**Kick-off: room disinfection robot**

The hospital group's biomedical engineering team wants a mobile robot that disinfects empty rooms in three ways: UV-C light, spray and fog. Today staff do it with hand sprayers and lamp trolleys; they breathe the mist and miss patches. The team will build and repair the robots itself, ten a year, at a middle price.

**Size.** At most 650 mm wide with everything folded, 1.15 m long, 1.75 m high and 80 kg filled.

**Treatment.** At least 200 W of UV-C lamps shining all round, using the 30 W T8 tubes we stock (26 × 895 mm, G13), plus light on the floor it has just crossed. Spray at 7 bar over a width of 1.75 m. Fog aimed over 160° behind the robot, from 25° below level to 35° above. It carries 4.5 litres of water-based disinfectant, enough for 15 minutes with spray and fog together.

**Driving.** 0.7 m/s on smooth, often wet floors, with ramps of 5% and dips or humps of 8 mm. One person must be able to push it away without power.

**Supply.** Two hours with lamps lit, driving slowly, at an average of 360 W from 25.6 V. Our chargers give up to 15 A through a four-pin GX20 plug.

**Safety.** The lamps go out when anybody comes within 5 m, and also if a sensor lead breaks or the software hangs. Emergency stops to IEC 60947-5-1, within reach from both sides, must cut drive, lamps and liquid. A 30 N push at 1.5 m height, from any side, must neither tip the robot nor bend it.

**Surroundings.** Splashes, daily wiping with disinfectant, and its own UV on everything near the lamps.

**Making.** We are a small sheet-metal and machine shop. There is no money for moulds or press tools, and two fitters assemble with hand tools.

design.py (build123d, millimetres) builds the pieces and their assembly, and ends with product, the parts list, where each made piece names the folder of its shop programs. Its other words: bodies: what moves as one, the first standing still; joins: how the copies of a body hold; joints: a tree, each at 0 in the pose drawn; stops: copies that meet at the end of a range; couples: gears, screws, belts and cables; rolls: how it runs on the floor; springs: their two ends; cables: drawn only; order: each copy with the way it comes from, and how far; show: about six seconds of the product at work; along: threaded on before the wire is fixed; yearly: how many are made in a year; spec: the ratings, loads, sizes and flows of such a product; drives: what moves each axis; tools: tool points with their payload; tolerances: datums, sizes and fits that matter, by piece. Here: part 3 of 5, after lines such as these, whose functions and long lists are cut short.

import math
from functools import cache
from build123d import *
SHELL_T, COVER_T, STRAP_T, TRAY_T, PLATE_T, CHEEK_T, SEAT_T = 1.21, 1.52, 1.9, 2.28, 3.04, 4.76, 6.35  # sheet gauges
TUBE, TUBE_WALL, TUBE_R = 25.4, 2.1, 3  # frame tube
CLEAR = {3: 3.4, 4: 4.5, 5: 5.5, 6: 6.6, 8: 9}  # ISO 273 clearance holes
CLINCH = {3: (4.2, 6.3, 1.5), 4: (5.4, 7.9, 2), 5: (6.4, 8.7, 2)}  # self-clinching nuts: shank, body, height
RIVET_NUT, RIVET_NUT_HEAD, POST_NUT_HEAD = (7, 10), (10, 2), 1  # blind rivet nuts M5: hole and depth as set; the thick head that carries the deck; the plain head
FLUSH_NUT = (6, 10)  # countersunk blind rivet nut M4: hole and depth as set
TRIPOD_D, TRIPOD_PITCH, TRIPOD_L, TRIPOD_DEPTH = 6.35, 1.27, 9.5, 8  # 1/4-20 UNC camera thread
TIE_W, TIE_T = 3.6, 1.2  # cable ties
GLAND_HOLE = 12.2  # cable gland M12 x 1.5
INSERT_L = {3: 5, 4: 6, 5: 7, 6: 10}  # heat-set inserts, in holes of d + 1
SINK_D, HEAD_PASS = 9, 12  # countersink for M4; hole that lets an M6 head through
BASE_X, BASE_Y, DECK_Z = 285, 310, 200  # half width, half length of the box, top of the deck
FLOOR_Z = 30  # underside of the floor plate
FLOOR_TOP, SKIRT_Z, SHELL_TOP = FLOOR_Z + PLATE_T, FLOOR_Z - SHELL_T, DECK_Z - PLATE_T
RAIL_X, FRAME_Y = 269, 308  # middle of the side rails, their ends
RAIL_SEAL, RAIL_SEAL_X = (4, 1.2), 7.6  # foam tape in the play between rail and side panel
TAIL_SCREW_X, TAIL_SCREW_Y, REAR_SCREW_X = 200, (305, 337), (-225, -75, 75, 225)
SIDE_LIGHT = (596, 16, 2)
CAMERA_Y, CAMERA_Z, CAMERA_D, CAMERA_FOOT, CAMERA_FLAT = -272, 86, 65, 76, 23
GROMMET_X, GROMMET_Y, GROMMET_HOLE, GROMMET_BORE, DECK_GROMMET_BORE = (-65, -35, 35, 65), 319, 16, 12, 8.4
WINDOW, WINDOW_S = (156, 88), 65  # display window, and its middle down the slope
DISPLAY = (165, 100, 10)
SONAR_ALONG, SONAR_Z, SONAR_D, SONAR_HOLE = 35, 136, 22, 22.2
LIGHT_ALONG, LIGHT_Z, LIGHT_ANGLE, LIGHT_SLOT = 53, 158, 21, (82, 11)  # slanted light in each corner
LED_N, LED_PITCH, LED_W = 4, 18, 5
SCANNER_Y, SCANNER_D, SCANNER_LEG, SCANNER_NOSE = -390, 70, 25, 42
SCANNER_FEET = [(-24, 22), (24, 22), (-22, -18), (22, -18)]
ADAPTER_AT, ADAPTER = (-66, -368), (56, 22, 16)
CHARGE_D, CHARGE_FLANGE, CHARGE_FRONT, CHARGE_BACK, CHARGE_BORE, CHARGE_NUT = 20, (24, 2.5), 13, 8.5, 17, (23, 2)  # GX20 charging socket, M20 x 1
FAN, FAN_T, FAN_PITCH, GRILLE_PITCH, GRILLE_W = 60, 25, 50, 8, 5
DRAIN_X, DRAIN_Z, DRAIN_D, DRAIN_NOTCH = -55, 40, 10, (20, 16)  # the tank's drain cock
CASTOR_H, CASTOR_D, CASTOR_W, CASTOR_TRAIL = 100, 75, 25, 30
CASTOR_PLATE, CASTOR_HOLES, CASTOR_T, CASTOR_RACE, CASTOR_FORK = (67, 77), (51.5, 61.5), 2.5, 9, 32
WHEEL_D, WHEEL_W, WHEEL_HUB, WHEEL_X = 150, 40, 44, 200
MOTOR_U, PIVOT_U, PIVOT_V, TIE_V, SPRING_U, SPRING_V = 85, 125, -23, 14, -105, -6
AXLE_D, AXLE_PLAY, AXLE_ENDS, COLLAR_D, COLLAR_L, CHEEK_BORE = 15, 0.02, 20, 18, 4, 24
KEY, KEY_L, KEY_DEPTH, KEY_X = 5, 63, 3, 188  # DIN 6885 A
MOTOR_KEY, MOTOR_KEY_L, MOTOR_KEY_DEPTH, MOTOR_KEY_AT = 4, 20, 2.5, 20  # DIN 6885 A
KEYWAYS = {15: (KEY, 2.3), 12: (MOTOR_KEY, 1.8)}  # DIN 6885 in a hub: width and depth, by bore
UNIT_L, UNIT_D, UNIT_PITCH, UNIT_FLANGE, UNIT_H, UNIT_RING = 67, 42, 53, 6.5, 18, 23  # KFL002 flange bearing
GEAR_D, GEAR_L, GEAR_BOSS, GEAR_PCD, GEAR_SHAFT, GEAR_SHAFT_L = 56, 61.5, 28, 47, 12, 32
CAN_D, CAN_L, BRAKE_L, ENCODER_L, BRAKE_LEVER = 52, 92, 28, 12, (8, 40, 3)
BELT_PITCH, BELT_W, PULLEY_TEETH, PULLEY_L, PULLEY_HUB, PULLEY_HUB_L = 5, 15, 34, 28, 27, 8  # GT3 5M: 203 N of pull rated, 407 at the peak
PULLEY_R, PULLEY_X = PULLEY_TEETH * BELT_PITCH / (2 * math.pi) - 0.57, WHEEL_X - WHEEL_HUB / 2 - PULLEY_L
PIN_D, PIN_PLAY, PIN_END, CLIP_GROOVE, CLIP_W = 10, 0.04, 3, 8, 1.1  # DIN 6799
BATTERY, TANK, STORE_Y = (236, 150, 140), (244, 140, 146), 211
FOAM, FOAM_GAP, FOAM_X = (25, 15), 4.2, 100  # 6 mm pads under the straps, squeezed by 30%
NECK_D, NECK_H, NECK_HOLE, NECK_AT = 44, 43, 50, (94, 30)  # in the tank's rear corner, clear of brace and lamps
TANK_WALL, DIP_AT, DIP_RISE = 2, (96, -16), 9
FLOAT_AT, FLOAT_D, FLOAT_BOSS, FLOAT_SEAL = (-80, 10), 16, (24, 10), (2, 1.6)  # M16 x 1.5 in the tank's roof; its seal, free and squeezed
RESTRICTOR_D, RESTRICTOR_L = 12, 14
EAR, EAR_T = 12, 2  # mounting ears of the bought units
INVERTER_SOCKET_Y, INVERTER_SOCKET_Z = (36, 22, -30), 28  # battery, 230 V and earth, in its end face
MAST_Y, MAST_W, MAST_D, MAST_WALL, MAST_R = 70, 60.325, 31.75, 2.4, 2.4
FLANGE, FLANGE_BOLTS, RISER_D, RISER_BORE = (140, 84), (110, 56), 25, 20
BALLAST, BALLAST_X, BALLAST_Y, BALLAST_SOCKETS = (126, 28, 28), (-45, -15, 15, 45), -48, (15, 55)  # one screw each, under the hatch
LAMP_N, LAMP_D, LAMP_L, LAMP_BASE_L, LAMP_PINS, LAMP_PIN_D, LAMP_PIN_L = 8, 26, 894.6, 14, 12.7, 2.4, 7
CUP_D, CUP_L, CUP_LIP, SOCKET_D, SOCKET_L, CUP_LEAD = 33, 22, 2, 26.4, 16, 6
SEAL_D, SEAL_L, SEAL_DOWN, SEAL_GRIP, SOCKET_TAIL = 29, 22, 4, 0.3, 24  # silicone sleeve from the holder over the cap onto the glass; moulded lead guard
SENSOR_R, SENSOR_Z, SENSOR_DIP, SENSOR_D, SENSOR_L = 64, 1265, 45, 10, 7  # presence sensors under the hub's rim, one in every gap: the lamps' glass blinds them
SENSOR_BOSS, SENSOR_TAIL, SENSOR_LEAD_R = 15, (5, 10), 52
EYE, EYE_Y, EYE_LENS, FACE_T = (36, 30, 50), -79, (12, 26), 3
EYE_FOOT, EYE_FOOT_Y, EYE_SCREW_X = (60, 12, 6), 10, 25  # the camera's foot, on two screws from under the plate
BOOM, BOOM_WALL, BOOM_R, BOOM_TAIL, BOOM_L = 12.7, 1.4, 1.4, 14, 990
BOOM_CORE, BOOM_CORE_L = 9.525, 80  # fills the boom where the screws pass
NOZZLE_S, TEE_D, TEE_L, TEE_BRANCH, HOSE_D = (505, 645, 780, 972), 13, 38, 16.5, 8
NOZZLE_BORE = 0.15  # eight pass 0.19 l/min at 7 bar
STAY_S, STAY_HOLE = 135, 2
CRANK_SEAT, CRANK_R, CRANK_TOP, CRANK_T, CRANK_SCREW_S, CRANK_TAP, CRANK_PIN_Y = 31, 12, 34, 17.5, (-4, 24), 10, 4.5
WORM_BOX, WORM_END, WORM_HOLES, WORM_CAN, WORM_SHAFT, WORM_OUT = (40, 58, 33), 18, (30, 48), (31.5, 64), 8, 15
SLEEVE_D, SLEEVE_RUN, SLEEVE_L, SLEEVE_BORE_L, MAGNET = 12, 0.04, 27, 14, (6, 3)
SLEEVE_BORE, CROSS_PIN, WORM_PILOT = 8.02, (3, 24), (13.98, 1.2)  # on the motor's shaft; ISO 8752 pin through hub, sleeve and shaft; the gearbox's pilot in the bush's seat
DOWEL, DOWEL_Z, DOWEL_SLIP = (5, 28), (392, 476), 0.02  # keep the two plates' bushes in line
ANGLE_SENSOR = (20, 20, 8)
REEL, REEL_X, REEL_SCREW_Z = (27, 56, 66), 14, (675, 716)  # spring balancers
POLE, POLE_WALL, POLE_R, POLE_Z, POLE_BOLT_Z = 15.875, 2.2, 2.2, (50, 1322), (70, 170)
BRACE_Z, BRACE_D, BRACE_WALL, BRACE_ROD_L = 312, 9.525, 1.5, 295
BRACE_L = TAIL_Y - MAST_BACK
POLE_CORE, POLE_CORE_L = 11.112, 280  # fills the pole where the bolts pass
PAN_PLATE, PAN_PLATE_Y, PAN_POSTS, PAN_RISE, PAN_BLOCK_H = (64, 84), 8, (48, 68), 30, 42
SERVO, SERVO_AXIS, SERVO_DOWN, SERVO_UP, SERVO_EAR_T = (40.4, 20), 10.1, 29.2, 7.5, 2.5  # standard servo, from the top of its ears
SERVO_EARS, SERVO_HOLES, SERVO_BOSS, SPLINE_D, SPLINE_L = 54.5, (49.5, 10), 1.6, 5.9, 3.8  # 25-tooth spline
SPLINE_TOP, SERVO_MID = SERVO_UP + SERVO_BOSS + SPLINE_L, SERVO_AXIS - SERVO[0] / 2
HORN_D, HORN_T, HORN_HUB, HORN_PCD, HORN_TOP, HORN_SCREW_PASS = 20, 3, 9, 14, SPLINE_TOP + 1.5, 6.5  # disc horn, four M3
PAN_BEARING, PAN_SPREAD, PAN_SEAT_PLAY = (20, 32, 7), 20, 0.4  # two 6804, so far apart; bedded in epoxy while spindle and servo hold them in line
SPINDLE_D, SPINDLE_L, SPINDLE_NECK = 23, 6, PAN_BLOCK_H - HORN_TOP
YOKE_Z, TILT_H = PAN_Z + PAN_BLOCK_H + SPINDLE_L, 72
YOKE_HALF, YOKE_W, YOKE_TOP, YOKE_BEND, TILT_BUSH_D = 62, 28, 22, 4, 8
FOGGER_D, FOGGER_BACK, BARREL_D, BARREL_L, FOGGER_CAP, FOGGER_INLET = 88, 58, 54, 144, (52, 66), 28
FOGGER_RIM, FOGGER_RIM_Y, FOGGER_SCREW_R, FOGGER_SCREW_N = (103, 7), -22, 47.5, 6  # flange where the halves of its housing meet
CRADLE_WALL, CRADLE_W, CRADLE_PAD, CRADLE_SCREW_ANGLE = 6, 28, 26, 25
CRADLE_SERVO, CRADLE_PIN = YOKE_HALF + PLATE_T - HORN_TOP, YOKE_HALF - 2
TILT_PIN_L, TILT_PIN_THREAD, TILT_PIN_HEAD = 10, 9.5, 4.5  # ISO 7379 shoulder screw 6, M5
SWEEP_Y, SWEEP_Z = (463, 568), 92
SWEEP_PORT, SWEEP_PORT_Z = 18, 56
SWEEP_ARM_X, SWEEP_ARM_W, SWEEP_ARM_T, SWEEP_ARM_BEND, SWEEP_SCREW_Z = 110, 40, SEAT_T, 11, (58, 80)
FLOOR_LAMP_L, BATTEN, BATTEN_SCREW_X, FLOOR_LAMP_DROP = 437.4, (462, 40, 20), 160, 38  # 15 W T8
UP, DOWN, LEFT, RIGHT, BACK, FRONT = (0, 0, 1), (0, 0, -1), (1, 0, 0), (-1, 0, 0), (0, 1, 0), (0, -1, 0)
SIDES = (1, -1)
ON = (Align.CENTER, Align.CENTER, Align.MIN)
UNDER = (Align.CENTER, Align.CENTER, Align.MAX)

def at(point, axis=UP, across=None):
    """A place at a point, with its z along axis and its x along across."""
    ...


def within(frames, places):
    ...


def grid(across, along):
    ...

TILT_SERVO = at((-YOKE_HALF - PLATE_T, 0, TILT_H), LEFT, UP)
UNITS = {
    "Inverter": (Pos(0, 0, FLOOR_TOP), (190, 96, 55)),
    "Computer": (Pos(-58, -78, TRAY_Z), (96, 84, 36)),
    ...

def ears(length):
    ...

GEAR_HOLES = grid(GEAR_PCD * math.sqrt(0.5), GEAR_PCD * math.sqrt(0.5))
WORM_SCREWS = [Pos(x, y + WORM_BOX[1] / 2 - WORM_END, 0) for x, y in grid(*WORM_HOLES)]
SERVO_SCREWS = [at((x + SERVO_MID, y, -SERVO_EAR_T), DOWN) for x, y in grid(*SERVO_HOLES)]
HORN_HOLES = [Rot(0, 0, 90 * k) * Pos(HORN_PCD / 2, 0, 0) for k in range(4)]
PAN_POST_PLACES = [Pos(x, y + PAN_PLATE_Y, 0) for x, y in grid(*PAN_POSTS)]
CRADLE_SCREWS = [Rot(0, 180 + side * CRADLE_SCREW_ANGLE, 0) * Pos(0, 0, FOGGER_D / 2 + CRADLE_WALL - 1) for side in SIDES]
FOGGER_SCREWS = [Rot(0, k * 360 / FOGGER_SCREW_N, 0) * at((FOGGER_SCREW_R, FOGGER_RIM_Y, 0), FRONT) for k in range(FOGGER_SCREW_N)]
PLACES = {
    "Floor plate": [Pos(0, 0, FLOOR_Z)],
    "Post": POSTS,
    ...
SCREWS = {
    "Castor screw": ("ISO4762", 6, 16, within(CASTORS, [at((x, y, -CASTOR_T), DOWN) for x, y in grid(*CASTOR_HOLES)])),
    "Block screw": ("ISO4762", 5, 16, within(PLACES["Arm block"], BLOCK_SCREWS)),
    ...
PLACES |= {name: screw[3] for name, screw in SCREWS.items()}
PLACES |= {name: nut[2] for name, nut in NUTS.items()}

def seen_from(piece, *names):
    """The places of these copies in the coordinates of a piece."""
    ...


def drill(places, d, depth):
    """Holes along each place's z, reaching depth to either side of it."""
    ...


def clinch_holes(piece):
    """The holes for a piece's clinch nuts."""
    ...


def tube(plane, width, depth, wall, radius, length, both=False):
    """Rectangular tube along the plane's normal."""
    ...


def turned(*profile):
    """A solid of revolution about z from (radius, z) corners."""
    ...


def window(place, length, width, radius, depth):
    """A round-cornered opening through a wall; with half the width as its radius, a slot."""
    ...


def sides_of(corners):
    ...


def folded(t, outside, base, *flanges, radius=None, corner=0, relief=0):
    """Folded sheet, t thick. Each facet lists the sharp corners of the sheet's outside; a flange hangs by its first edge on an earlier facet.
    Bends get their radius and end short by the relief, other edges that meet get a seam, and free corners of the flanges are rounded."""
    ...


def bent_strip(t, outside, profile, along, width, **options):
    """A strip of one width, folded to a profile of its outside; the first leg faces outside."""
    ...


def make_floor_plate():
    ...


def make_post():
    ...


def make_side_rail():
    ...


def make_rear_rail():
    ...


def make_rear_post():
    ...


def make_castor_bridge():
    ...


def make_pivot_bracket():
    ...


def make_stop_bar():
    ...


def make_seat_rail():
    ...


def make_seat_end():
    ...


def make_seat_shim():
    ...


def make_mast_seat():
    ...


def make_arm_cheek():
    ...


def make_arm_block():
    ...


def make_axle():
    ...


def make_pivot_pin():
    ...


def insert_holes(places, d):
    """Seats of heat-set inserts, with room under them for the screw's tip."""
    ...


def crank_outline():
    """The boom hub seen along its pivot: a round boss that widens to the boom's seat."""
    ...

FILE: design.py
@cache
def make_boom_hub():
    with BuildPart() as hub:
        extrude(Plane.XZ * crank_outline(), amount=CRANK_T / 2, both=True)
        drill([at((0, 0, 0), BACK)], SLEEVE_D, CRANK_T)
        drill([at((CRANK_SEAT, 0, s), LEFT) for s in CRANK_SCREW_S], 4, CRANK_TAP)
        drill([Pos(0, side * CRANK_PIN_Y, 0) for side in SIDES], CROSS_PIN[0], CRANK_TOP)  # one for each hand; through, for a punch
    return hub.part


@cache
def make_boom():
    with BuildPart() as boom:
        tube(Plane.XY.offset(-BOOM_TAIL), BOOM, BOOM, BOOM_WALL, BOOM_R, BOOM_L + BOOM_TAIL)
        drill([at((0, 0, s), LEFT) for s in CRANK_SCREW_S], CLEAR[4], BOOM)
        drill([at((0, 0, STAY_S), LEFT)], STAY_HOLE, BOOM)
    return boom.part


@cache
def make_boom_core():
    with BuildPart() as core:
        with Locations((0, 0, -BOOM_TAIL)):
            Box(BOOM_CORE, BOOM_CORE, BOOM_CORE_L, align=ON)
        drill([at((0, 0, s), LEFT) for s in CRANK_SCREW_S], CLEAR[4], BOOM)
    return core.part


# ---------------------------------------------------------------- pole and fogger head

def pole_holes():
    drill([at((0, 0, z - POLE_Z[0]), BACK) for z in POLE_BOLT_Z], CLEAR[5], POLE)
    drill([at((0, 0, BRACE_Z - POLE_Z[0]), BACK)], CLEAR[4], POLE)


@cache
def make_pole():
    with BuildPart() as pole:
        tube(Plane.XY, POLE, POLE, POLE_WALL, POLE_R, POLE_Z[1] - POLE_Z[0])
        pole_holes()
    return pole.part


@cache
def make_pole_core():
    with BuildPart() as core:
        Box(POLE_CORE, POLE_CORE, POLE_CORE_L, align=ON)
        pole_holes()
    return core.part


@cache
def make_pole_brace():
    with BuildPart() as brace:
        Cylinder(BRACE_D / 2, BRACE_L, align=ON)
        Hole(BRACE_D / 2 - BRACE_WALL)
    return brace.part


def pan_blank():
    with BuildSketch() as blank:
        with Locations((0, PAN_PLATE_Y)):
            RectangleRounded(*PAN_PLATE, 6)
    return blank.sketch


@cache
def make_pole_plate():
    with BuildPart() as plate:
        extrude(pan_blank(), amount=PLATE_T)
        clinch_holes("Pole plate")
    return plate.part


@cache
def make_pan_block():
    with BuildPart() as block:
        extrude(pan_blank(), amount=PAN_BLOCK_H)
        window(Rot(0, 0, -90) * Pos(SERVO_MID, 0, 0), SERVO[0] + 0.6, SERVO[1] + 0.6, 1, SERVO_UP + SERVO_BOSS + 0.5)
        drill([(0, 0, PAN_BLOCK_H)], PAN_BEARING[1] - 3, PAN_BLOCK_H - SERVO_UP - 1)
        drill([(0, 0, PAN_BLOCK_H)], PAN_BEARING[1] + PAN_SEAT_PLAY, PAN_BEARING[2] + PAN_SPREAD)
        drill(PAN_POST_PLACES, CLEAR[4], 2 * PAN_BLOCK_H)
        insert_holes(seen_from("Pan block", "Servo insert"), 3)
    return block.part


@cache
def make_pan_spacer():
    with BuildPart() as spacer:
        Cylinder(PAN_BEARING[1] / 2, PAN_SPREAD - PAN_BEARING[2], align=ON)
        Hole(PAN_BEARING[1] / 2 - 3)  # touches the outer rings only
    return spacer.part


def spindle_profile():
    """Radius and place of the spindle's outer corners, from its foot upward."""
    r, neck, foot = SPINDLE_D / 2, PAN_BEARING[0] / 2, -SPINDLE_L - SPINDLE_NECK
    return [(neck - 0.5, foot), (neck, foot + 0.5), (neck, -SPINDLE_L), (r, -SPINDLE_L), (r, 0)]


@cache
def make_pan_spindle():
    length = SPINDLE_L + SPINDLE_NECK
    with BuildPart() as spindle:
        turned(*spindle_profile(), (HORN_SCREW_PASS / 2, 0), (HORN_SCREW_PASS / 2, -length))
        drill(HORN_HOLES, CLEAR[3], length + 1)
    return spindle.part


@cache
def make_yoke():
    x, z = YOKE_HALF + PLATE_T, TILT_H + YOKE_TOP
    with BuildPart() as yoke:
        bent_strip(PLATE_T, RIGHT, [(-x, 0, z), (-x, 0, 0), (x, 0, 0), (x, 0, z)], BACK, YOKE_W, radius=YOKE_BEND, corner=5)
        window(TILT_SERVO * Pos(SERVO_MID, 0, 0), SERVO[0] + 0.6, SERVO[1] + 0.6, 1, 5)
        drill(within([TILT_SERVO], SERVO_SCREWS), 3, 8)
        drill([at((x, 0, TILT_H), LEFT)], TILT_BUSH_D, 5)  # H7 seat of the bush
        drill(HORN_HOLES, CLEAR[3], 5)
    return yoke.part


@cache
def make_cradle():
    with BuildPart() as cradle:
        with BuildSketch(Plane.XZ):
            Circle(FOGGER_D / 2 + CRADLE_WALL)
            Rectangle(2 * YOKE_HALF, YOKE_HALF, align=(Align.CENTER, Align.MIN), mode=Mode.SUBTRACT)
        extrude(amount=CRADLE_W / 2, both=True)
        with BuildSketch(Plane.YZ.offset(-CRADLE_SERVO)):
            Circle(CRADLE_PAD / 2)
        extrude(amount=CRADLE_SERVO + CRADLE_PIN)
        with BuildSketch(Plane.XZ):
            Circle(FOGGER_D / 2)
            Rectangle(FOGGER_D, YOKE_HALF, align=(Align.CENTER, Align.MIN))
        extrude(amount=CRADLE_W, both=True, mode=Mode.SUBTRACT)
        drill([at((-CRADLE_SERVO, 0, 0), LEFT)], HORN_SCREW_PASS, 3)
        with Locations(*seen_from("Cradle", "Tilt horn screw")):
            Hole(CLEAR[3] / 2, CRADLE_WALL)
            Cylinder(HORN_SCREW_PASS / 2, CRADLE_WALL, align=ON, mode=Mode.SUBTRACT)
        drill([at((CRADLE_PIN, 0, 0), LEFT)], 6, TILT_PIN_THREAD + 2)  # seat of the insert, with room under it for the pin's thread
        with Locations(*CRADLE_SCREWS):
            Hole(CLEAR[4] / 2, CRADLE_WALL)
            Cylinder(4.5, CRADLE_WALL, align=ON, mode=Mode.SUBTRACT)
    return cradle.part


# ---------------------------------------------------------------- floor lamp

@cache
def make_lamp_hood():
    y, z = (SWEEP_Y[1] - SWEEP_Y[0]) / 2, FLOOR_Z - SWEEP_Z
    top = [(-BASE_X, -y, 0), (BASE_X, -y, 0), (BASE_X, y, 0), (-BASE_X, y, 0)]
    with BuildPart() as hood:
        folded(SHELL_T, UP, top, *[[a, b, (*b[:2], z), (*a[:2], z)] for a, b in sides_of(top)])
        drill([at((side * BASE_X, 0, SWEEP_PORT_Z - SWEEP_Z), LEFT) for side in SIDES], SWEEP_PORT, 3)
        clinch_holes("Lamp hood")
        drill(seen_from("Lamp hood", "Batten screw"), CLEAR[4], 3)
        drill(seen_from("Lamp hood", "Cable gland")[2:], GLAND_HOLE, 3)
        drill(seen_from("Lamp hood", "Sonar")[2:], SONAR_HOLE, 3)
    return hood.part


@cache
def make_hood_arm():
    reach, top = TAIL_SCREW_Y[0] - 8 - SWEEP_Y[0], SWEEP_SCREW_Z[1] + 8 - SKIRT_Z
    with BuildPart() as arm:
        bent_strip(SWEEP_ARM_T, DOWN, [(0, reach, -SWEEP_ARM_T), (0, 0, -SWEEP_ARM_T), (0, 0, top)], LEFT, SWEEP_ARM_W, radius=SWEEP_ARM_BEND, corner=4)
        drill(seen_from("Hood arm", "Arm screw")[:2], CLEAR[5], 8)
        drill(seen_from("Hood arm", "Hood screw")[:2], CLEAR[4], 8)
    return arm.part


# ---------------------------------------------------------------- standard parts

def hexagon(across_flats, z, height, mode=Mode.ADD):
    with BuildSketch(Plane.XY.offset(z)) as section:
        RegularPolygon(across_flats / 2, 6, major_radius=False)
    extrude(section.sketch, amount=height, mode=mode)

@cache
def screw(standard, d, length):
    r, tip = d / 2, min(0.12 * d, 0.6)
    shank = [(0, -length), (r - tip, -length), (r, tip - length)]
    with BuildPart() as part:
        if standard == "ISO4762":
            head, top, key = {3: 5.5, 4: 7, 5: 8.5, 6: 10, 8: 13}[d] / 2, d, {3: 2.5, 4: 3, 5: 4, 6: 5, 8: 6}[d]
            turned(*shank, (r, 0), (head, 0), (head, 0.9 * top), (0.9 * head, top), (0, top))
        elif standard == "ISO7380":
            head, top, key = 0.95 * d, 0.55 * d, {3: 2, 4: 2.5, 5: 3, TRIPOD_D: 4}[d]
            turned(*shank, (r, 0), (head, 0), (head, 0.15 * top), (0.8 * head, 0.6 * top), (0.42 * head, top), (0, top))
        elif standard == "ISO10642":
            top, key = 0, 2.5
            turned(*shank, (r, -0.62 * d), (1.12 * d, 0), (0, 0))
        else:
            top, key = 0, d / 2
            turned(*shank, (r, 0), (0, 0))
        hexagon(key, top, -0.4 * d, Mode.SUBTRACT)
    return part.part


def make_screw(name):
    return screw(*SCREWS[name][:3])


@cache
def make_hex_bolt(d, length, across_flats, head):
    with BuildPart() as bolt:
        hexagon(across_flats, 0, head)
        Cylinder(d / 2, length, align=UNDER)
    return bolt.part


@cache
def make_rod(d, length):
    with BuildPart() as rod:
        Cylinder(d / 2, length, align=UNDER)
        chamfer(rod.edges().filter_by(GeomType.CIRCLE), 0.6)
    return rod.part


@cache
def make_nut(d, across_flats, height, collar=0):
    with BuildPart() as nut:
        hexagon(across_flats, 0, height)
        if collar:
            Cylinder(0.45 * across_flats, height + collar, align=ON)
        Hole(d / 2)
    return nut.part


@cache
def make_panel_nut(d, across_flats, height):
    with BuildPart() as nut:
        hexagon(across_flats, 0, -height)
        Hole(d / 2)
    return nut.part


@cache
def make_insert(d):
    with BuildPart() as insert:
        Cylinder((d + 1) / 2, INSERT_L[d], align=UNDER)
        Hole(d / 2)
    return insert.part


@cache
def make_clinch_nut(d):
    shank, body, height = CLINCH[d]
    with BuildPart() as nut:
        turned((d / 2, -0.9), (shank / 2, -0.9), (shank / 2, 0), (body / 2, 0), (body / 2, height), (d / 2, height))
    return nut.part


@cache
def make_rivet_nut(height):
    """As set: its neck has folded to a collar behind the tube's wall."""
    r, depth, head = RIVET_NUT[0] / 2, RIVET_NUT[1], RIVET_NUT_HEAD[0] / 2
    with BuildPart() as nut:
        turned((2.5, -depth), (r, -depth), (r, -TUBE_WALL - 1.3), (1.35 * r, -TUBE_WALL - 1.3), (1.35 * r, -TUBE_WALL), (r, -TUBE_WALL), (r, 0), (head, 0),
               (head, height), (2.8, height), (2.8, 5.5 - depth), (2.5, 5.5 - depth))
    return nut.part


@cache
def make_mast_nut():
    """A countersunk rivet nut, as set."""
    r, depth = FLUSH_NUT[0] / 2, FLUSH_NUT[1]
    with BuildPart() as nut:
        turned((2, -depth), (r, -depth), (r, -MAST_WALL - 1.2), (1.35 * r, -MAST_WALL - 1.2), (1.35 * r, -MAST_WALL), (r, -MAST_WALL), (r, r - SINK_D / 2), (SINK_D / 2, 0),
               (2.3, 0), (2.3, 5.5 - depth), (2, 5.5 - depth))
    return nut.part


@cache
def make_earth_stud():
    with BuildPart() as stud:
        Cylinder(2, 10, align=ON)  # its head lies flush in the sheet
    return stud.part


@cache
def make_cable_tie(square, corner, d):
    """Drawn tight round a square tube and the hose or fitting that lies on it."""
    def hull(grow):
        with BuildSketch() as outline:
            RectangleRounded(square + 2 * grow, square + 2 * grow, corner + grow)
            with Locations(((square + d) / 2, 0)):
                Circle(d / 2 + grow)
            make_hull()
        return outline.sketch

    with BuildPart() as tie:
        extrude(hull(TIE_T), amount=TIE_W / 2, both=True)
        with Locations((-square / 2 - 2, 0, 0)):
            Box(4, 6, TIE_W + 2)  # ratchet head
        extrude(hull(0), amount=TIE_W, both=True, mode=Mode.SUBTRACT)
    return tie.part


@cache
def make_strap_pad():
    with BuildPart() as pad:
        Box(*FOAM, FOAM_GAP + 0.3, align=ON)  # drawn as squeezed
    return pad.part


@cache
def make_rail_seal():
    with BuildPart() as tape:
        Box(RAIL_SEAL[0], 2 * (FRAME_Y - 2), RAIL_SEAL[1], align=ON)
    return tape.part


@cache
def make_boom_cap():
    bore = BOOM - 2 * BOOM_WALL
    with BuildPart() as cap:
        with BuildSketch():
            RectangleRounded(BOOM, BOOM, BOOM_R)
        extrude(amount=2.5)
        fillet(cap.edges().group_by(Axis.Z)[-1], 1.2)
        Box(bore - 2, bore - 2, 9, align=UNDER)
        with Locations((0, 0, -2.5), (0, 0, -5), (0, 0, -7.5)):
            Box(bore, bore, 0.8)  # ribs, as bent back in the tube
    return cap.part


@cache
def make_cable_gland():
    with BuildPart() as gland:
        turned((0, -8), (6, -8), (6, 5.5), (8.4, 5.5), (8.4, 16), (6, 22), (0, 22))
        hexagon(15, 0, 3.5)
        Hole(2.5)  # drawn tight on its cable
    return gland.part


@cache
def make_standoff(d, across_flats, length, stud):
    with BuildPart() as post:
        hexagon(across_flats, 0, length)
        Cylinder(d / 2, stud, align=UNDER)
        drill([(0, 0, length)], d, min(2.5 * d, length - 2))
    return post.part


@cache
def make_bush(bore, outside, length, flange):
    with BuildPart() as bush:
        turned((bore / 2, 1 - length), (outside / 2 - 0.3, 1 - length), (outside / 2, 1.5 - length), (outside / 2, 0), (flange / 2, 0), (flange / 2, 1), (bore / 2, 1))
    return bush.part


@cache
def make_ring(bore, outside, width):
    with BuildPart() as ring:
        Cylinder(outside / 2, width, align=ON)
        if bore:
            Hole(bore / 2)
    return ring.part


@cache
def make_pin_clip():
    with BuildPart() as clip:
        with BuildSketch():
            Circle(CLIP_GROOVE)
            Circle(CLIP_GROOVE / 2, mode=Mode.SUBTRACT)
            Rectangle(2 * CLIP_GROOVE, 0.87 * CLIP_GROOVE, align=(Align.MIN, Align.CENTER), mode=Mode.SUBTRACT)
        extrude(amount=1)
    return clip.part


@cache
def make_key(size, length):
    with BuildPart() as key:
        with BuildSketch():
            SlotOverall(length, size)
        extrude(amount=size)
    return key.part


@cache
def make_spring_pin():
    d, length = CROSS_PIN
    with BuildPart() as pin:
        Cylinder(d / 2, length, align=UNDER)
        chamfer(pin.edges().filter_by(GeomType.CIRCLE), 0.3)
        Hole(0.3 * d)
        with Locations((0, -d / 2, 0)):
            Box(0.12 * d, d, length, align=UNDER, mode=Mode.SUBTRACT)
    return pin.part


@cache
def make_dowel():
    with BuildPart() as dowel:
        Cylinder(DOWEL[0] / 2, DOWEL[1], align=ON)
        chamfer(dowel.edges().filter_by(GeomType.CIRCLE), 0.5)
    return dowel.part


@cache
def make_grommet(panel, hole=GROMMET_HOLE, opening=GROMMET_BORE, split=False):
    r, bore, lip = hole / 2, opening / 2, 2
    with BuildPart() as grommet:
        turned((bore, lip), (r + lip, lip), (r + lip, 0), (r, 0), (r, -panel), (r + lip / 2, -panel), (r - lip / 4, -panel - lip), (bore, -panel - lip))
        if split:
            Box(hole, 0.1, hole, align=(Align.MIN, Align.CENTER, Align.CENTER), mode=Mode.SUBTRACT)
    return grommet.part


@cache
def make_shoulder_screw():
    top = TILT_PIN_L + TILT_PIN_HEAD
    with BuildPart() as pin:
        turned((0, -TILT_PIN_THREAD), (2.5, -TILT_PIN_THREAD), (2.5, 0), (2.98, 0), (2.98, TILT_PIN_L), (5, TILT_PIN_L), (5, top), (0, top))
        hexagon(3, top, -3, Mode.SUBTRACT)
    return pin.part


# ---------------------------------------------------------------- bought running gear

CASTOR_AXLE = at((-CASTOR_TRAIL, 0, CASTOR_D / 2 - CASTOR_H), BACK, LEFT)


@cache
def make_castor_plate():
    crown = -2 * CASTOR_T - CASTOR_RACE
    with BuildPart() as plate:
        with BuildSketch():
            RectangleRounded(*CASTOR_PLATE, 6)
        extrude(amount=-CASTOR_T)
        drill(grid(*CASTOR_HOLES), CLEAR[6], 5)
        turned((0, -CASTOR_T), (18, -CASTOR_T), (23, -CASTOR_T - 4), (5, -CASTOR_T - 4), (5, crown - 0.1), (7.4, crown - 0.1), (5, crown - 2.5), (0, crown - 2.5))  # upper race and king pin
    return plate.part


@cache
def make_castor_fork():
    top, axle_z = -CASTOR_T - CASTOR_RACE, CASTOR_D / 2 - CASTOR_H
    with BuildPart() as fork:
        with BuildSketch(Plane.XZ) as leg:
            Polygon((25, top), (-25, top), (-CASTOR_TRAIL - 12, axle_z - 10), (-CASTOR_TRAIL + 8, axle_z - 10), (25, top - 10), align=None)
            fillet(leg.vertices().group_by(Axis.Y)[0], 7)
        extrude(amount=CASTOR_FORK / 2 + CASTOR_T, both=True)
        with Locations((0, 0, top - CASTOR_T)):
            Box(2 * CASTOR_H, CASTOR_FORK, CASTOR_H, align=UNDER, mode=Mode.SUBTRACT)
        turned((0, top), (25, top), (23, top + 4.9), (0, top + 4.9))  # lower race
        drill([(0, 0, top)], 10.2, CASTOR_RACE)
        with Locations(CASTOR_AXLE):
            Cylinder(4, CASTOR_FORK + 8)
    return fork.part


@cache
def make_castor_wheel():
    with BuildPart() as wheel:
        with Locations(CASTOR_AXLE):
            Cylinder(CASTOR_D / 2, CASTOR_W)
        fillet(wheel.edges().filter_by(GeomType.CIRCLE), 4)
        with Locations(CASTOR_AXLE):
            Cylinder(9, CASTOR_FORK - 0.4)
            Hole(4.05, CASTOR_FORK)
    return wheel.part


def keyed_bore(d, length):
    """A hub's bore, with its DIN 6885 keyway."""
    width, depth = KEYWAYS[d]
    Hole(d / 2, length)
    Box(d / 2 + depth, width, 2 * length, align=(Align.MIN, Align.CENTER, Align.CENTER), mode=Mode.SUBTRACT)


@cache
def make_drive_wheel():
    r, w = WHEEL_D / 2, WHEEL_W / 2
    half = [(0, WHEEL_HUB / 2), (16, WHEEL_HUB / 2), (18, 5), (r - 20, 5), (r - 17, w), (r - 3, w), (r, w - 3)]
    with BuildPart() as wheel:
        turned(*half, *[(x, -z) for x, z in reversed(half)])
        with PolarLocations(r / 2, 6):
            Hole(10)
        keyed_bore(AXLE_D, WHEEL_HUB)
    return wheel.part


@cache
def make_bearing_housing():
    with BuildPart() as housing:
        with BuildSketch():
            SlotOverall(UNIT_L, UNIT_L - UNIT_PITCH)
        extrude(amount=UNIT_FLANGE)
        Cylinder(UNIT_D / 2, 12, align=ON)
        Hole(UNIT_RING / 2 + 0.05)
        drill([(0, 0, 6)], UNIT_RING + 4.1, 2.05)  # raceway
        drill([(side * UNIT_PITCH / 2, 0) for side in SIDES], 7, 10)
    return housing.part


@cache
def make_bearing_ring():
    r = UNIT_RING / 2
    with BuildPart() as ring:
        turned((AXLE_D / 2, 1), (r, 1), (r, 4), (r + 2, 4), (r + 2, 8), (r, 8), (r, UNIT_H), (AXLE_D / 2, UNIT_H))
        drill([at((0, r, UNIT_H - 2.8), BACK)], 4, 6)
    return ring.part


@cache
def make_wheel_gearbox():
    with BuildPart() as box:
        Cylinder(GEAR_D / 2, GEAR_L, align=UNDER)
        chamfer(box.edges().filter_by(GeomType.CIRCLE), 0.5)
        Cylinder(GEAR_BOSS / 2, 4, align=ON)
        drill(GEAR_HOLES, 5, 10)
        Hole(GEAR_SHAFT / 2 + 0.05, 10)
    return box.part


@cache
def make_wheel_motor():
    r, can, brake = CAN_D / 2, -GEAR_L - CAN_L, -GEAR_L - CAN_L - BRAKE_L
    with BuildPart() as motor:
        turned((0, -GEAR_L), (r, -GEAR_L), (r, can + 1), (r - 1, can), (r + 1, can), (r + 1, brake), (r - 4, brake), (r - 4, brake - ENCODER_L + 2), (r - 6, brake - ENCODER_L), (0, brake - ENCODER_L))
        with Locations((0, 0, brake - ENCODER_L)):
            Box(12, 20, 6, align=UNDER)  # keyed plug of motor, brake and encoder
        with Locations((0, 0, (can + brake) / 2)):
            Box(*BRAKE_LEVER, align=(Align.CENTER, Align.MAX, Align.CENTER))  # hand release of the brake
    return motor.part


def motor_shaft(d, inside, length):
    turned((0, -inside), (d / 2, -inside), (d / 2, length - 0.4), (d / 2 - 0.4, length), (0, length))


@cache
def make_wheel_motor_shaft():
    with BuildPart() as shaft:
        motor_shaft(GEAR_SHAFT, 10, GEAR_SHAFT_L)
        window(at((GEAR_SHAFT / 2, 0, MOTOR_KEY_AT), LEFT, UP), MOTOR_KEY_L, MOTOR_KEY, MOTOR_KEY / 2, MOTOR_KEY_DEPTH)
    return shaft.part


@cache
def make_pulley(bore):
    with BuildPart() as pulley:
        with BuildSketch(Plane.XY.offset(PULLEY_HUB_L)):
            Circle(PULLEY_R)
            with PolarLocations(PULLEY_R, PULLEY_TEETH):
                SlotOverall(4.3, 3.1, mode=Mode.SUBTRACT)
        extrude(amount=PULLEY_L - PULLEY_HUB_L)
        with Locations((0, 0, PULLEY_HUB_L), (0, 0, PULLEY_L - 1.5)):
            Cylinder(PULLEY_R + 2.5, 1.5, align=ON)
        Cylinder(PULLEY_HUB / 2, PULLEY_HUB_L, align=ON)
        keyed_bore(bore, PULLEY_L)
        drill([at((-PULLEY_HUB / 2, 0, PULLEY_HUB_L / 2), LEFT)], 5, PULLEY_HUB / 2)
    return pulley.part


@cache
def make_belt():
    straight = [(k * BELT_PITCH, side * PULLEY_R) for side in SIDES for k in range(1, round(MOTOR_U / BELT_PITCH))]
    wrap = [math.radians(k * 360 / PULLEY_TEETH) for k in range(PULLEY_TEETH // 2 + 1)]
    wrapped = [(u + side * PULLEY_R * math.sin(a), PULLEY_R * math.cos(a)) for u, side in ((0, -1), (MOTOR_U, 1)) for a in wrap]
    with BuildPart() as belt:
        with BuildSketch():
            SlotCenterPoint((MOTOR_U / 2, 0), (MOTOR_U, 0), 2 * PULLEY_R + 3.5)
            SlotCenterPoint((MOTOR_U / 2, 0), (MOTOR_U, 0), 2 * PULLEY_R, mode=Mode.SUBTRACT)
            with Locations(straight + wrapped):
                Circle(1.45)
        extrude(amount=BELT_W / 2, both=True)
    return belt.part


# ---------------------------------------------------------------- bought electrics and spray parts

def eared_case(length, width, height):
    """A case that two M4 screws hold by its ears."""
    with BuildSketch() as foot:
        RectangleRounded(length + 2 * EAR, min(width - 6, 24), 3)
    extrude(foot.sketch, amount=EAR_T)
    drill(ears(length), CLEAR[4], 5)
    with BuildSketch() as case:
        RectangleRounded(length, width, 2)
    extrude(case.sketch, amount=height)


def socket_row(length, width, height):
    with Locations((8 - length / 2, 0, height)):
        with GridLocations(0, 12, 1, min(int(width / 13), 6)):
            Box(9, 9, 6, align=UNDER, mode=Mode.SUBTRACT)


@cache
def make_finned_unit(name):
    """Inverter, drivers, converters and computer: a finned case with a row of sockets"""
    length, width, height = UNITS[name][1]
    with BuildPart() as unit:
        eared_case(length, width, height)
        with Locations((7, 0, height)):
            with GridLocations(0, 8, 1, int(width / 8) - 1):
                Box(length - 22, 4, 5, align=UNDER, mode=Mode.SUBTRACT)
        if name == "Inverter":
            with Locations([at((-length / 2, y, INVERTER_SOCKET_Z), RIGHT) for y in INVERTER_SOCKET_Y]):
                Box(9, 9, 6, align=UNDER, mode=Mode.SUBTRACT)
        else:
            socket_row(length, width, height)
    return unit.part


@cache
def make_lamp_relay():
    length, width, height = UNITS["Lamp relay"][1]
    with BuildPart() as relay:
        eared_case(length, width, height)
        socket_row(length, width, height)
        with Locations((length / 2 - 8, 0, height)):
            Box(9, 14, 6, align=UNDER, mode=Mode.SUBTRACT)  # coils and feedback
    return relay.part


@cache
def make_contactor():
    length, width, height = UNITS["Contactor"][1]
    with BuildPart() as contactor:
        eared_case(length, width, height)
        with Locations([(0, side * width / 4, height) for side in SIDES]):
            Cylinder(3, 6, align=ON)
    return contactor.part


@cache
def make_fuse_box():
    length, width, height = UNITS["Fuse box"][1]
    with BuildPart() as box:
        eared_case(length, width, height)
        with Locations((0, 0, height)):
            Box(length - 2, 22, 10, align=ON)  # sealed cover over the blade fuses
    return box.part


@cache
def make_pump():
    length, width, height = UNITS["Pump"][1]
    with BuildPart() as pump:
        eared_case(length, width - 14, 10)
        with Locations(at((0, 0, height - width / 2), LEFT)):
            Cylinder(width / 2 - 2, length)
        with Locations((length / 2 - 16, 0, height - width / 2)):
            Box(32, width, width)  # diaphragm head
            Cylinder(TEE_D / 2, width + 24, rotation=(90, 0, 0))
        drill([at((length / 2 - 16, side * (width / 2 + 12), height - width / 2), BACK) for side in SIDES], HOSE_D + 0.2, 10)
    return pump.part


@cache
def make_valve_block():
    length, width, height = UNITS["Valve block"][1]
    with BuildPart() as block:
        eared_case(length, width, height)
        with Locations((0, 0, height)):
            with GridLocations(length / 3, 0, 3, 1):
                Cylinder(13, 32, align=ON)  # coils
        drill([at((k * length / 3, -width / 2, height / 2), BACK) for k in (-1, 0, 1)] + [at((length / 3, width / 2, height / 2), BACK)], HOSE_D + 0.2, 12)
    return block.part


@cache
def make_ballast():
    with BuildPart() as ballast:
        eared_case(*BALLAST)
        with Locations([(x, 0, BALLAST[2]) for x in BALLAST_SOCKETS]):
            Box(10, BALLAST[1] - 8, 6, align=UNDER, mode=Mode.SUBTRACT)  # sealed sockets: mains, lamps
    return ballast.part


@cache
def make_battery():
    with BuildPart() as battery:
        Box(*BATTERY, align=ON)
        fillet(battery.edges(), 4)
        with Locations([(side * BATTERY[0] / 3, 0, BATTERY[2]) for side in SIDES]):
            Cylinder(8, 6, align=ON)
    return battery.part


@cache
def make_tank():
    top, elbow, drain = TANK[2], (*DIP_AT, TANK[2] + DIP_RISE), at((DRAIN_X, TANK[1] / 2, DRAIN_Z - FLOOR_TOP), BACK)
    with BuildPart() as tank:
        for inset, mode in ((0, Mode.ADD), (TANK_WALL, Mode.SUBTRACT)):
            with BuildPart(mode=mode) as body:
                with Locations((0, 0, inset)):
                    Box(*(size - 2 * inset for size in TANK), align=ON)
                fillet(body.edges(), 5 - inset)
                with Locations((*NECK_AT, top / 2)):
                    Cylinder(NECK_D / 2 - inset, top / 2 + NECK_H, align=ON)
        with Locations((*DIP_AT, top + 2 * DIP_RISE - 2)):
            Cylinder(TEE_D / 2 + 1, top + 2 * DIP_RISE - 7, align=UNDER)  # dip tube
        with Locations(at(elbow, LEFT)):
            Cylinder(TEE_D / 2 - 0.5, 18, align=ON)
        with Locations((*FLOAT_AT, top)):
            Cylinder(FLOAT_BOSS[0] / 2, FLOAT_BOSS[1], align=UNDER)
            Hole(FLOAT_D / 2, FLOAT_BOSS[1] + 1)
        with Locations(drain):
            Cylinder(TEE_D / 2 - 0.5, 14, align=UNDER)  # push-in port of the drain, level with the bottom
            Hole(HOSE_D / 2 + 0.1, 15)
        with Locations(elbow):
            Hole(HOSE_D / 2 - 1, top + DIP_RISE - 4)
        drill([at(elbow, LEFT) * Pos(0, 0, 18)], HOSE_D + 0.2, 18)
    return tank.part


@cache
def make_tank_cap():
    with BuildPart() as cap:
        turned((0, 0), (NECK_D / 2, 0), (NECK_D / 2, -14), (NECK_D / 2 + 4, -14), (NECK_D / 2 + 4, 2), (NECK_D / 2 + 3, 3), (0, 3))
        Hole(0.75)  # breather
    return cap.part


@cache
def make_float_switch():
    with BuildPart() as switch:
        turned((0, 5), (12, 5), (12, 0), (FLOAT_D / 2, 0), (FLOAT_D / 2, -12), (3, -12), (3, -105), (7, -105), (7, -125), (0, -125))
    return switch.part


@cache
def make_restrictor():
    with BuildPart() as plug:
        turned((2, -11), (HOSE_D / 2 + 0.1, -11), (HOSE_D / 2 + 0.1, 0), (RESTRICTOR_D / 2, 0), (RESTRICTOR_D / 2, RESTRICTOR_L), (HOSE_D / 2 + 0.1, RESTRICTOR_L), (HOSE_D / 2 + 0.1, 3), (0.1, 3), (0.1, 2), (2, 2))
    return plug.part


@cache
def make_drain_cock():
    with BuildPart() as cock:
        turned((0, -22), (3, -22), (3, -10), (DRAIN_D / 2, -10), (DRAIN_D / 2, 0), (7.5, 0), (7.5, 20), (4, 20), (4, 32), (0, 32))
        with Locations(at((0, 0, 10), LEFT)):
            Cylinder(3, 11, align=ON)
        with Locations((12, 0, 10)):
            Box(3, 22, 7)  # lever
        drill([(0, 0, 32), (0, 0, -22)], 4.5, 20)
    return cock.part


@cache
def make_release_knob():
    with BuildPart() as knob:
        turned((0, -22), (4, -22), (4, -12), (6, -12), (6, 0), (9, 0), (9, 4), (4, 4), (4, 14), (13, 18), (13, 23), (10, 26), (0, 26))
    return knob.part


@cache
def make_side_light():
    with BuildPart() as light:
        Box(*SIDE_LIGHT, align=ON)
    return light.part


@cache
def make_corner_light():
    with BuildPart() as light:
        Box(LIGHT_SLOT[0] + 1, LIGHT_SLOT[1] + 6, 2, align=UNDER)
    return light.part


@cache
def make_corner_led():
    with BuildPart() as led:
        Box(LED_W, LED_W, 1, align=ON)
    return led.part


@cache
def make_display():
    with BuildPart() as display:
        Box(*DISPLAY, align=UNDER)
        with BuildSketch():
            RectangleRounded(WINDOW[0] - 1, WINDOW[1] - 1, 1)
        extrude(amount=0.6)
    return display.part


@cache
def make_push_button():
    with BuildPart() as button:
        turned((0, -22), (7, -22), (7, -12), (8, -12), (8, 0), (9, 0), (9, 0.8), (7.5, 2), (6.2, 2), (6.2, 1), (6, 1), (6, 4), (5, 4.6), (0, 4.6))
    return button.part


@cache
def make_sonar():
    r = SONAR_D / 2
    with BuildPart() as sonar:
        turned((0, -16), (r - 1, -16), (r, -15), (r, 0), (r + 2, 0), (r + 1.5, 1.5), (r - 3, 1.5), (r - 3, 1), (0, 1))
    return sonar.part


@cache
def make_scanner_base():
    with BuildPart() as base:
        with BuildSketch(Plane.XY.offset(SCANNER_LEG)):
            Circle(SCANNER_D / 2 + 1)
            with Locations((0, -SCANNER_NOSE / 2)):
                SlotCenterToCenter(SCANNER_NOSE, 32, rotation=90)
        extrude(amount=8)
        with Locations(SCANNER_FEET):
            Cylinder(3.5, SCANNER_LEG, align=ON)
        with Locations((0, -SCANNER_NOSE, SCANNER_LEG)):
            Cylinder(13, SCANNER_LEG - 3, align=UNDER)  # spin motor
        with Locations((0, 2, SCANNER_LEG)):
            Box(36, 36, 14, align=UNDER)  # receiver board and socket
        drill(SCANNER_FEET, 3, 9)
    return base.part


@cache
def make_scanner_turret():
    r, z = SCANNER_D / 2, SCANNER_LEG + 8
    with BuildPart() as turret:
        turned((0, z), (r - 3, z), (r - 3, z + 3), (r, z + 3), (r - 1, z + 28), (r - 3, z + 30), (0, z + 30))
        drill([at((side * 14, -r, z + 17), FRONT) for side in SIDES], 11, 8)  # laser and camera
    return turret.part


@cache
def make_scanner_adapter():
    with BuildPart() as adapter:
        Box(*ADAPTER, align=ON)
        fillet(adapter.edges().filter_by(Axis.Z), 3)
    return adapter.part


@cache
def make_panel_socket():
    with BuildPart() as socket:
        turned((0, -7.5), (8, -7.5), (8, -2.5), (9.5, -2.5), (9.5, 0), (8, 0), (8, 11.5), (6.6, 11.5), (6.6, 2), (0, 2))
    return socket.part


@cache
def make_charge_socket():
    r, bore, flange, t = CHARGE_D / 2, CHARGE_BORE / 2, CHARGE_FLANGE[0] / 2, CHARGE_FLANGE[1]
    with BuildPart() as socket:
        turned((0, -CHARGE_BACK), (r, -CHARGE_BACK), (r, -t), (flange, -t), (flange, 0), (r, 0), (r, CHARGE_FRONT), (bore, CHARGE_FRONT), (bore, 1), (0, 1))
    return socket.part


@cache
def make_link_plug():
    with BuildPart() as plug:
        turned((0, 3), (6.5, 3), (6.5, 11.5), (8, 11.5), (8, 5), (10.5, 5), (10.5, 14), (9, 14), (9, 30), (7, 32), (0, 32))
        with Locations(at((0, 0, 23), LEFT)):
            Cylinder(6, 18, align=ON)  # angled cable clamp
    return plug.part


@cache
def make_fan():
    with BuildPart() as fan:
        with BuildSketch():
            RectangleRounded(FAN, FAN, 4)
            Circle(FAN / 2 - 1.5, mode=Mode.SUBTRACT)
        extrude(amount=FAN_T)
        Cylinder(FAN / 4, FAN_T - 2, align=ON)
        Box(FAN - 2, 4, 3, align=ON)  # struts
        with PolarLocations(FAN / 3, 7):
            with Locations((0, 0, FAN_T / 2 + 1)):
                Box(FAN / 4, 1, FAN_T - 8, rotation=(40, 0, 0))
        drill(grid(FAN_PITCH, FAN_PITCH), 4, 10)
    return fan.part


@cache
def make_isolator():
    with BuildPart() as isolator:
        Box(44, 44, 26, align=UNDER)
        Cylinder(11, 12, align=ON)
        with Locations((0, 0, 12)):
            Box(6, 20, 14, align=ON)  # key
    return isolator.part


@cache
def make_stop_button():
    with BuildPart() as body:
        turned((0, -13), (11, -13), (11, 0), (14.5, 0), (14.5, 9), (12, 13), (8, 13), (8, 19), (0, 19))
    return body.part


@cache
def make_stop_button_head():
    with BuildPart() as head:
        with Locations((0, 0, 19)):
            Cylinder(20, 11, align=ON)
        fillet(head.edges().group_by(Axis.Z)[-1], 6)
        fillet(head.edges().group_by(Axis.Z)[0], 1.5)
    return head.part


@cache
def make_stop_button_contacts():
    with BuildPart() as contacts:
        Cylinder(14, 14, align=UNDER)
        with Locations((0, 0, -14)):
            Box(20, 30, 28, align=UNDER)
        Hole(11, 11)
    return contacts.part


@cache
def make_deck_camera():
    r, foot = CAMERA_D / 2, CAMERA_FOOT / 2
    with BuildPart() as camera:
        with BuildSketch(Plane.XZ):
            with BuildLine():
                Polyline((0, CAMERA_Z + r), (0, 0), (foot, 0), (foot, 6))
                Spline((foot, 6), (18, 12), (10, 23), tangents=((-1, 0.2), (0, 1)))
                Spline((10, 23), (25, 48), (r, CAMERA_Z), tangents=((0.8, 1), (0, 1)))
                RadiusArc((r, CAMERA_Z), (0, CAMERA_Z + r), -r)
            make_face()
        revolve(axis=Axis.Z)
        with Locations(at((0, -CAMERA_FLAT, CAMERA_Z - 3), FRONT)):
            Cylinder(CAMERA_FLAT - 1, r, align=ON, mode=Mode.SUBTRACT)
        Hole(TRIPOD_D / 2, TRIPOD_DEPTH)
    return camera.part


@cache
def make_deck_camera_face():
    with BuildPart() as face:
        with Locations(at((0, -CAMERA_FLAT, CAMERA_Z - 3), FRONT)):
            Cylinder(CAMERA_FLAT - 1.1, 6, align=ON)
        fillet(face.edges().filter_by(GeomType.CIRCLE).sort_by(Axis.Y)[0], 5)
        drill([at((0, -CAMERA_FLAT - 6, CAMERA_Z - 3), FRONT)], 12, 2)  # lens
    return face.part


@cache
def make_head_camera():
    with BuildPart() as camera:
        Box(*EYE, align=ON)
        fillet(camera.edges().filter_by(Axis.Y), 2)
        window(at((0, -EYE[1] / 2, EYE[2] - EYE_LENS[1] / 2 - 2), FRONT, LEFT), *EYE_LENS, 3, 2)
        with Locations((0, EYE_FOOT_Y)):
            Box(*EYE_FOOT, align=ON)
        drill(seen_from("Head camera", "Head camera screw"), 4, PLATE_T + EYE_FOOT[2])
    return camera.part


@cache
def make_head_camera_lens():
    with BuildPart() as lens:
        with BuildSketch(Plane(at((0, 2 - EYE[1] / 2, EYE[2] - EYE_LENS[1] / 2 - 2), FRONT, LEFT))):
            RectangleRounded(*EYE_LENS, 3)
        extrude(amount=2.5)
    return lens.part


@cache
def make_presence_sensor():
    with BuildPart() as sensor:
        Sphere(SENSOR_D / 2 - 0.2)
        Cylinder(SENSOR_D / 2, SENSOR_L, align=UNDER)
        Cylinder(SENSOR_TAIL[0] / 2, SENSOR_TAIL[1], align=UNDER)  # moulded cable guard
    return sensor.part


@cache
def make_lamp():
    with BuildPart() as lamp:
        with Locations((0, 0, LAMP_BASE_L)):
            Cylinder(LAMP_D / 2, LAMP_L - 2 * LAMP_BASE_L, align=ON)
        with Locations((0, 0, LAMP_BASE_L + 1)):
            Cylinder(LAMP_D / 2 - 0.8, LAMP_L - 2 * LAMP_BASE_L - 2, align=ON, mode=Mode.SUBTRACT)
    return lamp.part


@cache
def make_lamp_base():
    with BuildPart() as base:
        Cylinder(LAMP_D / 2 - 0.2, LAMP_BASE_L, align=ON)
        with GridLocations(LAMP_PINS, 0, 2, 1):
            Cylinder(LAMP_PIN_D / 2, LAMP_PIN_L, align=UNDER)
    return base.part


@cache
def make_lamp_socket():
    with BuildPart() as socket:
        Cylinder(SOCKET_D / 2, SOCKET_L, align=UNDER)
        Cylinder(CUP_LEAD / 2 - 0.2, SOCKET_TAIL, align=UNDER)  # moulded onto its lead
        drill([(side * LAMP_PINS / 2, 0) for side in SIDES], LAMP_PIN_D, LAMP_PIN_L + 1)
    return socket.part


@cache
def make_lamp_seal():
    r, cap, lip = SEAL_D / 2, LAMP_D / 2 - 0.1, LAMP_D / 2 - SEAL_GRIP
    with BuildPart() as seal:
        turned((SOCKET_D / 2, -SEAL_DOWN), (r, -SEAL_DOWN), (r, CUP_LIP), (CUP_D / 2, CUP_LIP), (r, CUP_LIP + 2), (r, SEAL_L - 2), (LAMP_D / 2 + 0.3, SEAL_L), (lip, SEAL_L - 1),
               (lip, LAMP_BASE_L + 0.5), (cap, LAMP_BASE_L), (cap, 0), (SOCKET_D / 2, 0))
    return seal.part


@cache
def make_floor_lamp():
    with BuildPart() as lamp:
        Cylinder(LAMP_D / 2, FLOOR_LAMP_L, rotation=(0, 90, 0))
        Cylinder(LAMP_D / 2 - 0.8, FLOOR_LAMP_L - 2 * LAMP_BASE_L, rotation=(0, 90, 0), mode=Mode.SUBTRACT)
        with Locations([at((side * FLOOR_LAMP_L / 2, 0, z * LAMP_PINS / 2), (side, 0, 0)) for side in SIDES for z in SIDES]):
            Cylinder(LAMP_PIN_D / 2, LAMP_PIN_L, align=ON)
    return lamp.part


@cache
def make_batten():
    holder, drop = (BATTEN[0] - FLOOR_LAMP_L) / 2 - 0.2, FLOOR_LAMP_DROP - SHELL_T
    with BuildPart() as batten:
        Box(*BATTEN, align=UNDER)
        with GridLocations(BATTEN[0] - holder, 0, 2, 1):
            Box(holder, LAMP_D, drop + LAMP_D / 2, align=UNDER)
        with Locations((0, 0, LAMP_PINS / 2 + LAMP_PIN_D / 2 - drop)):
            Box(FLOOR_LAMP_L + 2 * LAMP_PIN_L + 2, LAMP_PIN_D, LAMP_D, align=UNDER, mode=Mode.SUBTRACT)  # the pins slide in here
        drill([(side * BATTEN_SCREW_X, 0) for side in SIDES], 4, 9)
    return batten.part


@cache
def make_boom_gearbox():
    with BuildPart() as box:
        with BuildSketch():
            with Locations((0, WORM_BOX[1] / 2 - WORM_END)):
                RectangleRounded(*WORM_BOX[:2], 3)
        extrude(amount=-WORM_BOX[2])
        Cylinder(WORM_PILOT[0] / 2, WORM_PILOT[1], align=ON)
        Hole(WORM_SHAFT / 2 + 0.05, WORM_BOX[2] - 4)
        drill(WORM_SCREWS, 4, 7)
    return box.part


@cache
def make_boom_motor():
    with BuildPart() as motor:
        with Locations(at((0, WORM_BOX[1] - WORM_END, -WORM_BOX[2] / 2), BACK)):
            Cylinder(WORM_CAN[0] / 2, WORM_CAN[1], align=ON)
        fillet(motor.edges().filter_by(GeomType.CIRCLE).sort_by(Axis.Y)[-1], 2)
    return motor.part


@cache
def make_boom_motor_shaft():
    with BuildPart() as shaft:
        motor_shaft(WORM_SHAFT, WORM_BOX[2] - 4, WORM_OUT)
        drill(seen_from("Boom motor shaft", "Hub pin")[:1], *CROSS_PIN)
    return shaft.part


@cache
def make_angle_sensor():
    with BuildPart() as sensor:
        eared_case(*ANGLE_SENSOR)
        Hole(7, 1)
    return sensor.part


@cache
def make_balancer():
    with BuildPart() as reel:
        Box(*REEL, align=(Align.CENTER, Align.MIN, Align.CENTER))
        fillet(reel.edges().filter_by(Axis.X).group_by(Axis.Y)[-1], 12)
        drill([at((0, 0, side * (REEL_SCREW_Z[1] - REEL_SCREW_Z[0]) / 2), BACK) for side in SIDES], 4, 10)
    return reel.part


@cache
def make_nozzle_tee():
    with BuildPart() as tee:
        Cylinder(TEE_D / 2, TEE_L)
        chamfer(tee.edges().filter_by(GeomType.CIRCLE), 1)
        with Locations(at((0, 0, 0), LEFT)):
            Cylinder(TEE_D / 2 - 1, TEE_BRANCH, align=ON)
        Hole(HOSE_D / 2 + 0.1)
        drill([at((TEE_BRANCH, 0, 0), LEFT)], 6, TEE_BRANCH)
    return tee.part


@cache
def make_nozzle():
    with BuildPart() as nozzle:
        turned((1.5, -7), (3, -7), (3, 0), (4, 0), (4, 15), (3, 20), (NOZZLE_BORE / 2, 20), (NOZZLE_BORE / 2, 19), (1.5, 17))
        with BuildSketch():
            RegularPolygon(4.5, 6, major_radius=False)
            Circle(3, mode=Mode.SUBTRACT)
        extrude(amount=6)
    return nozzle.part


@cache
def make_hose_plug():
    with BuildPart() as plug:
        turned((0, -12), (HOSE_D / 2 + 0.1, -12), (HOSE_D / 2 + 0.1, 0), (5.5, 0), (5.5, 3), (0, 3))
    return plug.part


@cache
def make_servo():
    with BuildPart() as case:
        with BuildSketch(Plane.XY.offset(-SERVO_DOWN)):
            with Locations((SERVO_MID, 0)):
                RectangleRounded(*SERVO, 1)
        extrude(amount=SERVO_DOWN + SERVO_UP)
        with BuildSketch():
            with Locations((SERVO_MID, 0)):
                RectangleRounded(SERVO_EARS, SERVO[1], 1.5)
        extrude(amount=-SERVO_EAR_T)
        Cylinder(6.5, SERVO_UP + SERVO_BOSS, align=ON)
        drill([(0, 0, SERVO_UP + SERVO_BOSS)], SPLINE_D + 0.1, 8)
        drill(SERVO_SCREWS, CLEAR[3], 5)
    return case.part


@cache
def make_servo_output():
    with BuildPart() as output:
        with Locations((0, 0, SPLINE_TOP)):
            Cylinder(SPLINE_D / 2, SPLINE_L + 8, align=UNDER)
            Hole(1.5, 7)
    return output.part


@cache
def make_servo_horn():
    hub, seat, foot, disc = HORN_HUB / 2, SPLINE_D / 2, SERVO_UP + SERVO_BOSS + 0.5, HORN_TOP - HORN_T
    with BuildPart() as horn:
        turned((seat, foot), (hub, foot), (hub, disc), (HORN_D / 2, disc), (HORN_D / 2, HORN_TOP), (1.6, HORN_TOP), (1.6, SPLINE_TOP), (seat, SPLINE_TOP))
        drill(HORN_HOLES, 3, HORN_TOP + 1)
    return horn.part

@cache
def make_fogger():
    r, barrel = FOGGER_D / 2, BARREL_D / 2
    with BuildPart() as fogger:
        with BuildSketch() as half:
            Polygon((0, -FOGGER_BACK), (r, -FOGGER_BACK), (r, 22), (barrel, 48), (barrel, BARREL_L), (barrel - 8, BARREL_L), (barrel - 8, BARREL_L - 30), (5, BARREL_L - 30), (3, BARREL_L - 8), (0, BARREL_L - 8), align=None)
            fillet(half.vertices().group_by(Axis.X)[-1].sort_by(Axis.Y)[0], 30)
            fillet(half.vertices().group_by(Axis.Y)[-1].sort_by(Axis.X)[-1], 6)
        revolve(axis=Axis.Y)
        with Locations((0, 12, 0)):
            Cylinder(FOGGER_CAP[0] / 2, FOGGER_CAP[1], align=ON)  # air filter
        fillet(fogger.edges().group_by(Axis.Z)[-1], 12)
        with Locations(at((0, FOGGER_RIM_Y, 0), BACK)):
            Cylinder(FOGGER_RIM[0] / 2, FOGGER_RIM[1], align=ON)
        drill([place * Pos(0, 0, -3) for place in FOGGER_SCREWS], 3, 3)
        drill([Pos(0, -FOGGER_INLET, r)], HOSE_D + 0.2, 12)
        drill(CRADLE_SCREWS, 4, 12)
    return fogger.part


if __name__ == "__main__":
    assembly = Compound(children=[
        PLACES["Floor plate"][0] * make_floor_plate(),  # Floor plate-1
        *[place * make_post() for place in PLACES["Post"]],  # Post
        *[place * make_side_rail() for place in PLACES["Side rail"]],  # Side rail
        PLACES["Rear rail"][0] * make_rear_rail(),  # Rear rail-1
        *[place * make_rivet_nut(RIVET_NUT_HEAD[1]) for place in PLACES["Rivet nut"]],  # Rivet nut
        *[place * make_rivet_nut(POST_NUT_HEAD) for place in PLACES["Post nut"]],  # Post nut
        *[place * make_rail_seal() for place in PLACES["Rail seal"]],  # Rail seal
        PLACES["Rear post"][0] * make_rear_post(),  # Rear post-1
        *[place * make_castor_bridge() for place in PLACES["Castor bridge"]],  # Castor bridge
        *[place * make_pivot_bracket() for place in PLACES["Pivot bracket"]],  # Pivot bracket
        *[place * make_stop_bar() for place in PLACES["Stop bar"]],  # Stop bar
        *[place * make_seat_rail() for place in PLACES["Seat rail"]],  # Seat rail
        *[place * make_seat_end() for place in PLACES["Seat end"]],  # Seat end
        *[place * make_seat_shim() for place in PLACES["Seat shim"]],  # Seat shim
        PLACES["Mast seat"][0] * make_mast_seat(),  # Mast seat-1
        PLACES["Riser grommet"][0] * make_grommet(SEAT_T, RISER_D, RISER_BORE),  # Riser grommet-1
        *[place * make_castor_plate() for place in PLACES["Castor plate"]],  # Castor plate
        *[place * make_castor_fork() for place in PLACES["Castor fork"]],  # Castor fork
        *[place * make_castor_wheel() for place in PLACES["Castor wheel"]],  # Castor wheel
        *[place * make_nut(6, 10, 5.2, 1.8) for place in PLACES["Castor nut"]],  # Castor nut
        *[place * make_arm_cheek() for place in PLACES["Arm cheek"]],  # Arm cheek
        *[place * make_arm_block() for place in PLACES["Arm block"]],  # Arm block
        *[place * make_bush(PIN_D, PIN_D + 2, 7, 18) for place in PLACES["Arm bush"]],  # Arm bush
        *[place * make_bearing_housing() for place in PLACES["Bearing housing"]],  # Bearing housing
        *[place * make_bearing_ring() for place in PLACES["Bearing ring"]],  # Bearing ring
        *[place * make_axle() for place in PLACES["Axle"]],  # Axle
        *[place * make_key(KEY, KEY_L) for place in PLACES["Axle key"]],  # Axle key
        *[place * make_key(MOTOR_KEY, MOTOR_KEY_L) for place in PLACES["Motor key"]],  # Motor key
        *[place * make_drive_wheel() for place in PLACES["Drive wheel"]],  # Drive wheel
        *[place * make_pulley(AXLE_D) for place in PLACES["Axle pulley"]],  # Axle pulley
        *[place * make_pulley(GEAR_SHAFT) for place in PLACES["Motor pulley"]],  # Motor pulley
        *[place * make_belt() for place in PLACES["Belt"]],  # Belt
        *[place * make_wheel_gearbox() for place in PLACES["Wheel gearbox"]],  # Wheel gearbox
        *[place * make_wheel_motor() for place in PLACES["Wheel motor"]],  # Wheel motor
        *[place * make_wheel_motor_shaft() for place in PLACES["Wheel motor shaft"]],  # Wheel motor shaft
        *[place * make_pivot_pin() for place in PLACES["Pivot pin"]],  # Pivot pin
        *[place * make_pin_clip() for place in PLACES["Pin clip"]],  # Pin clip
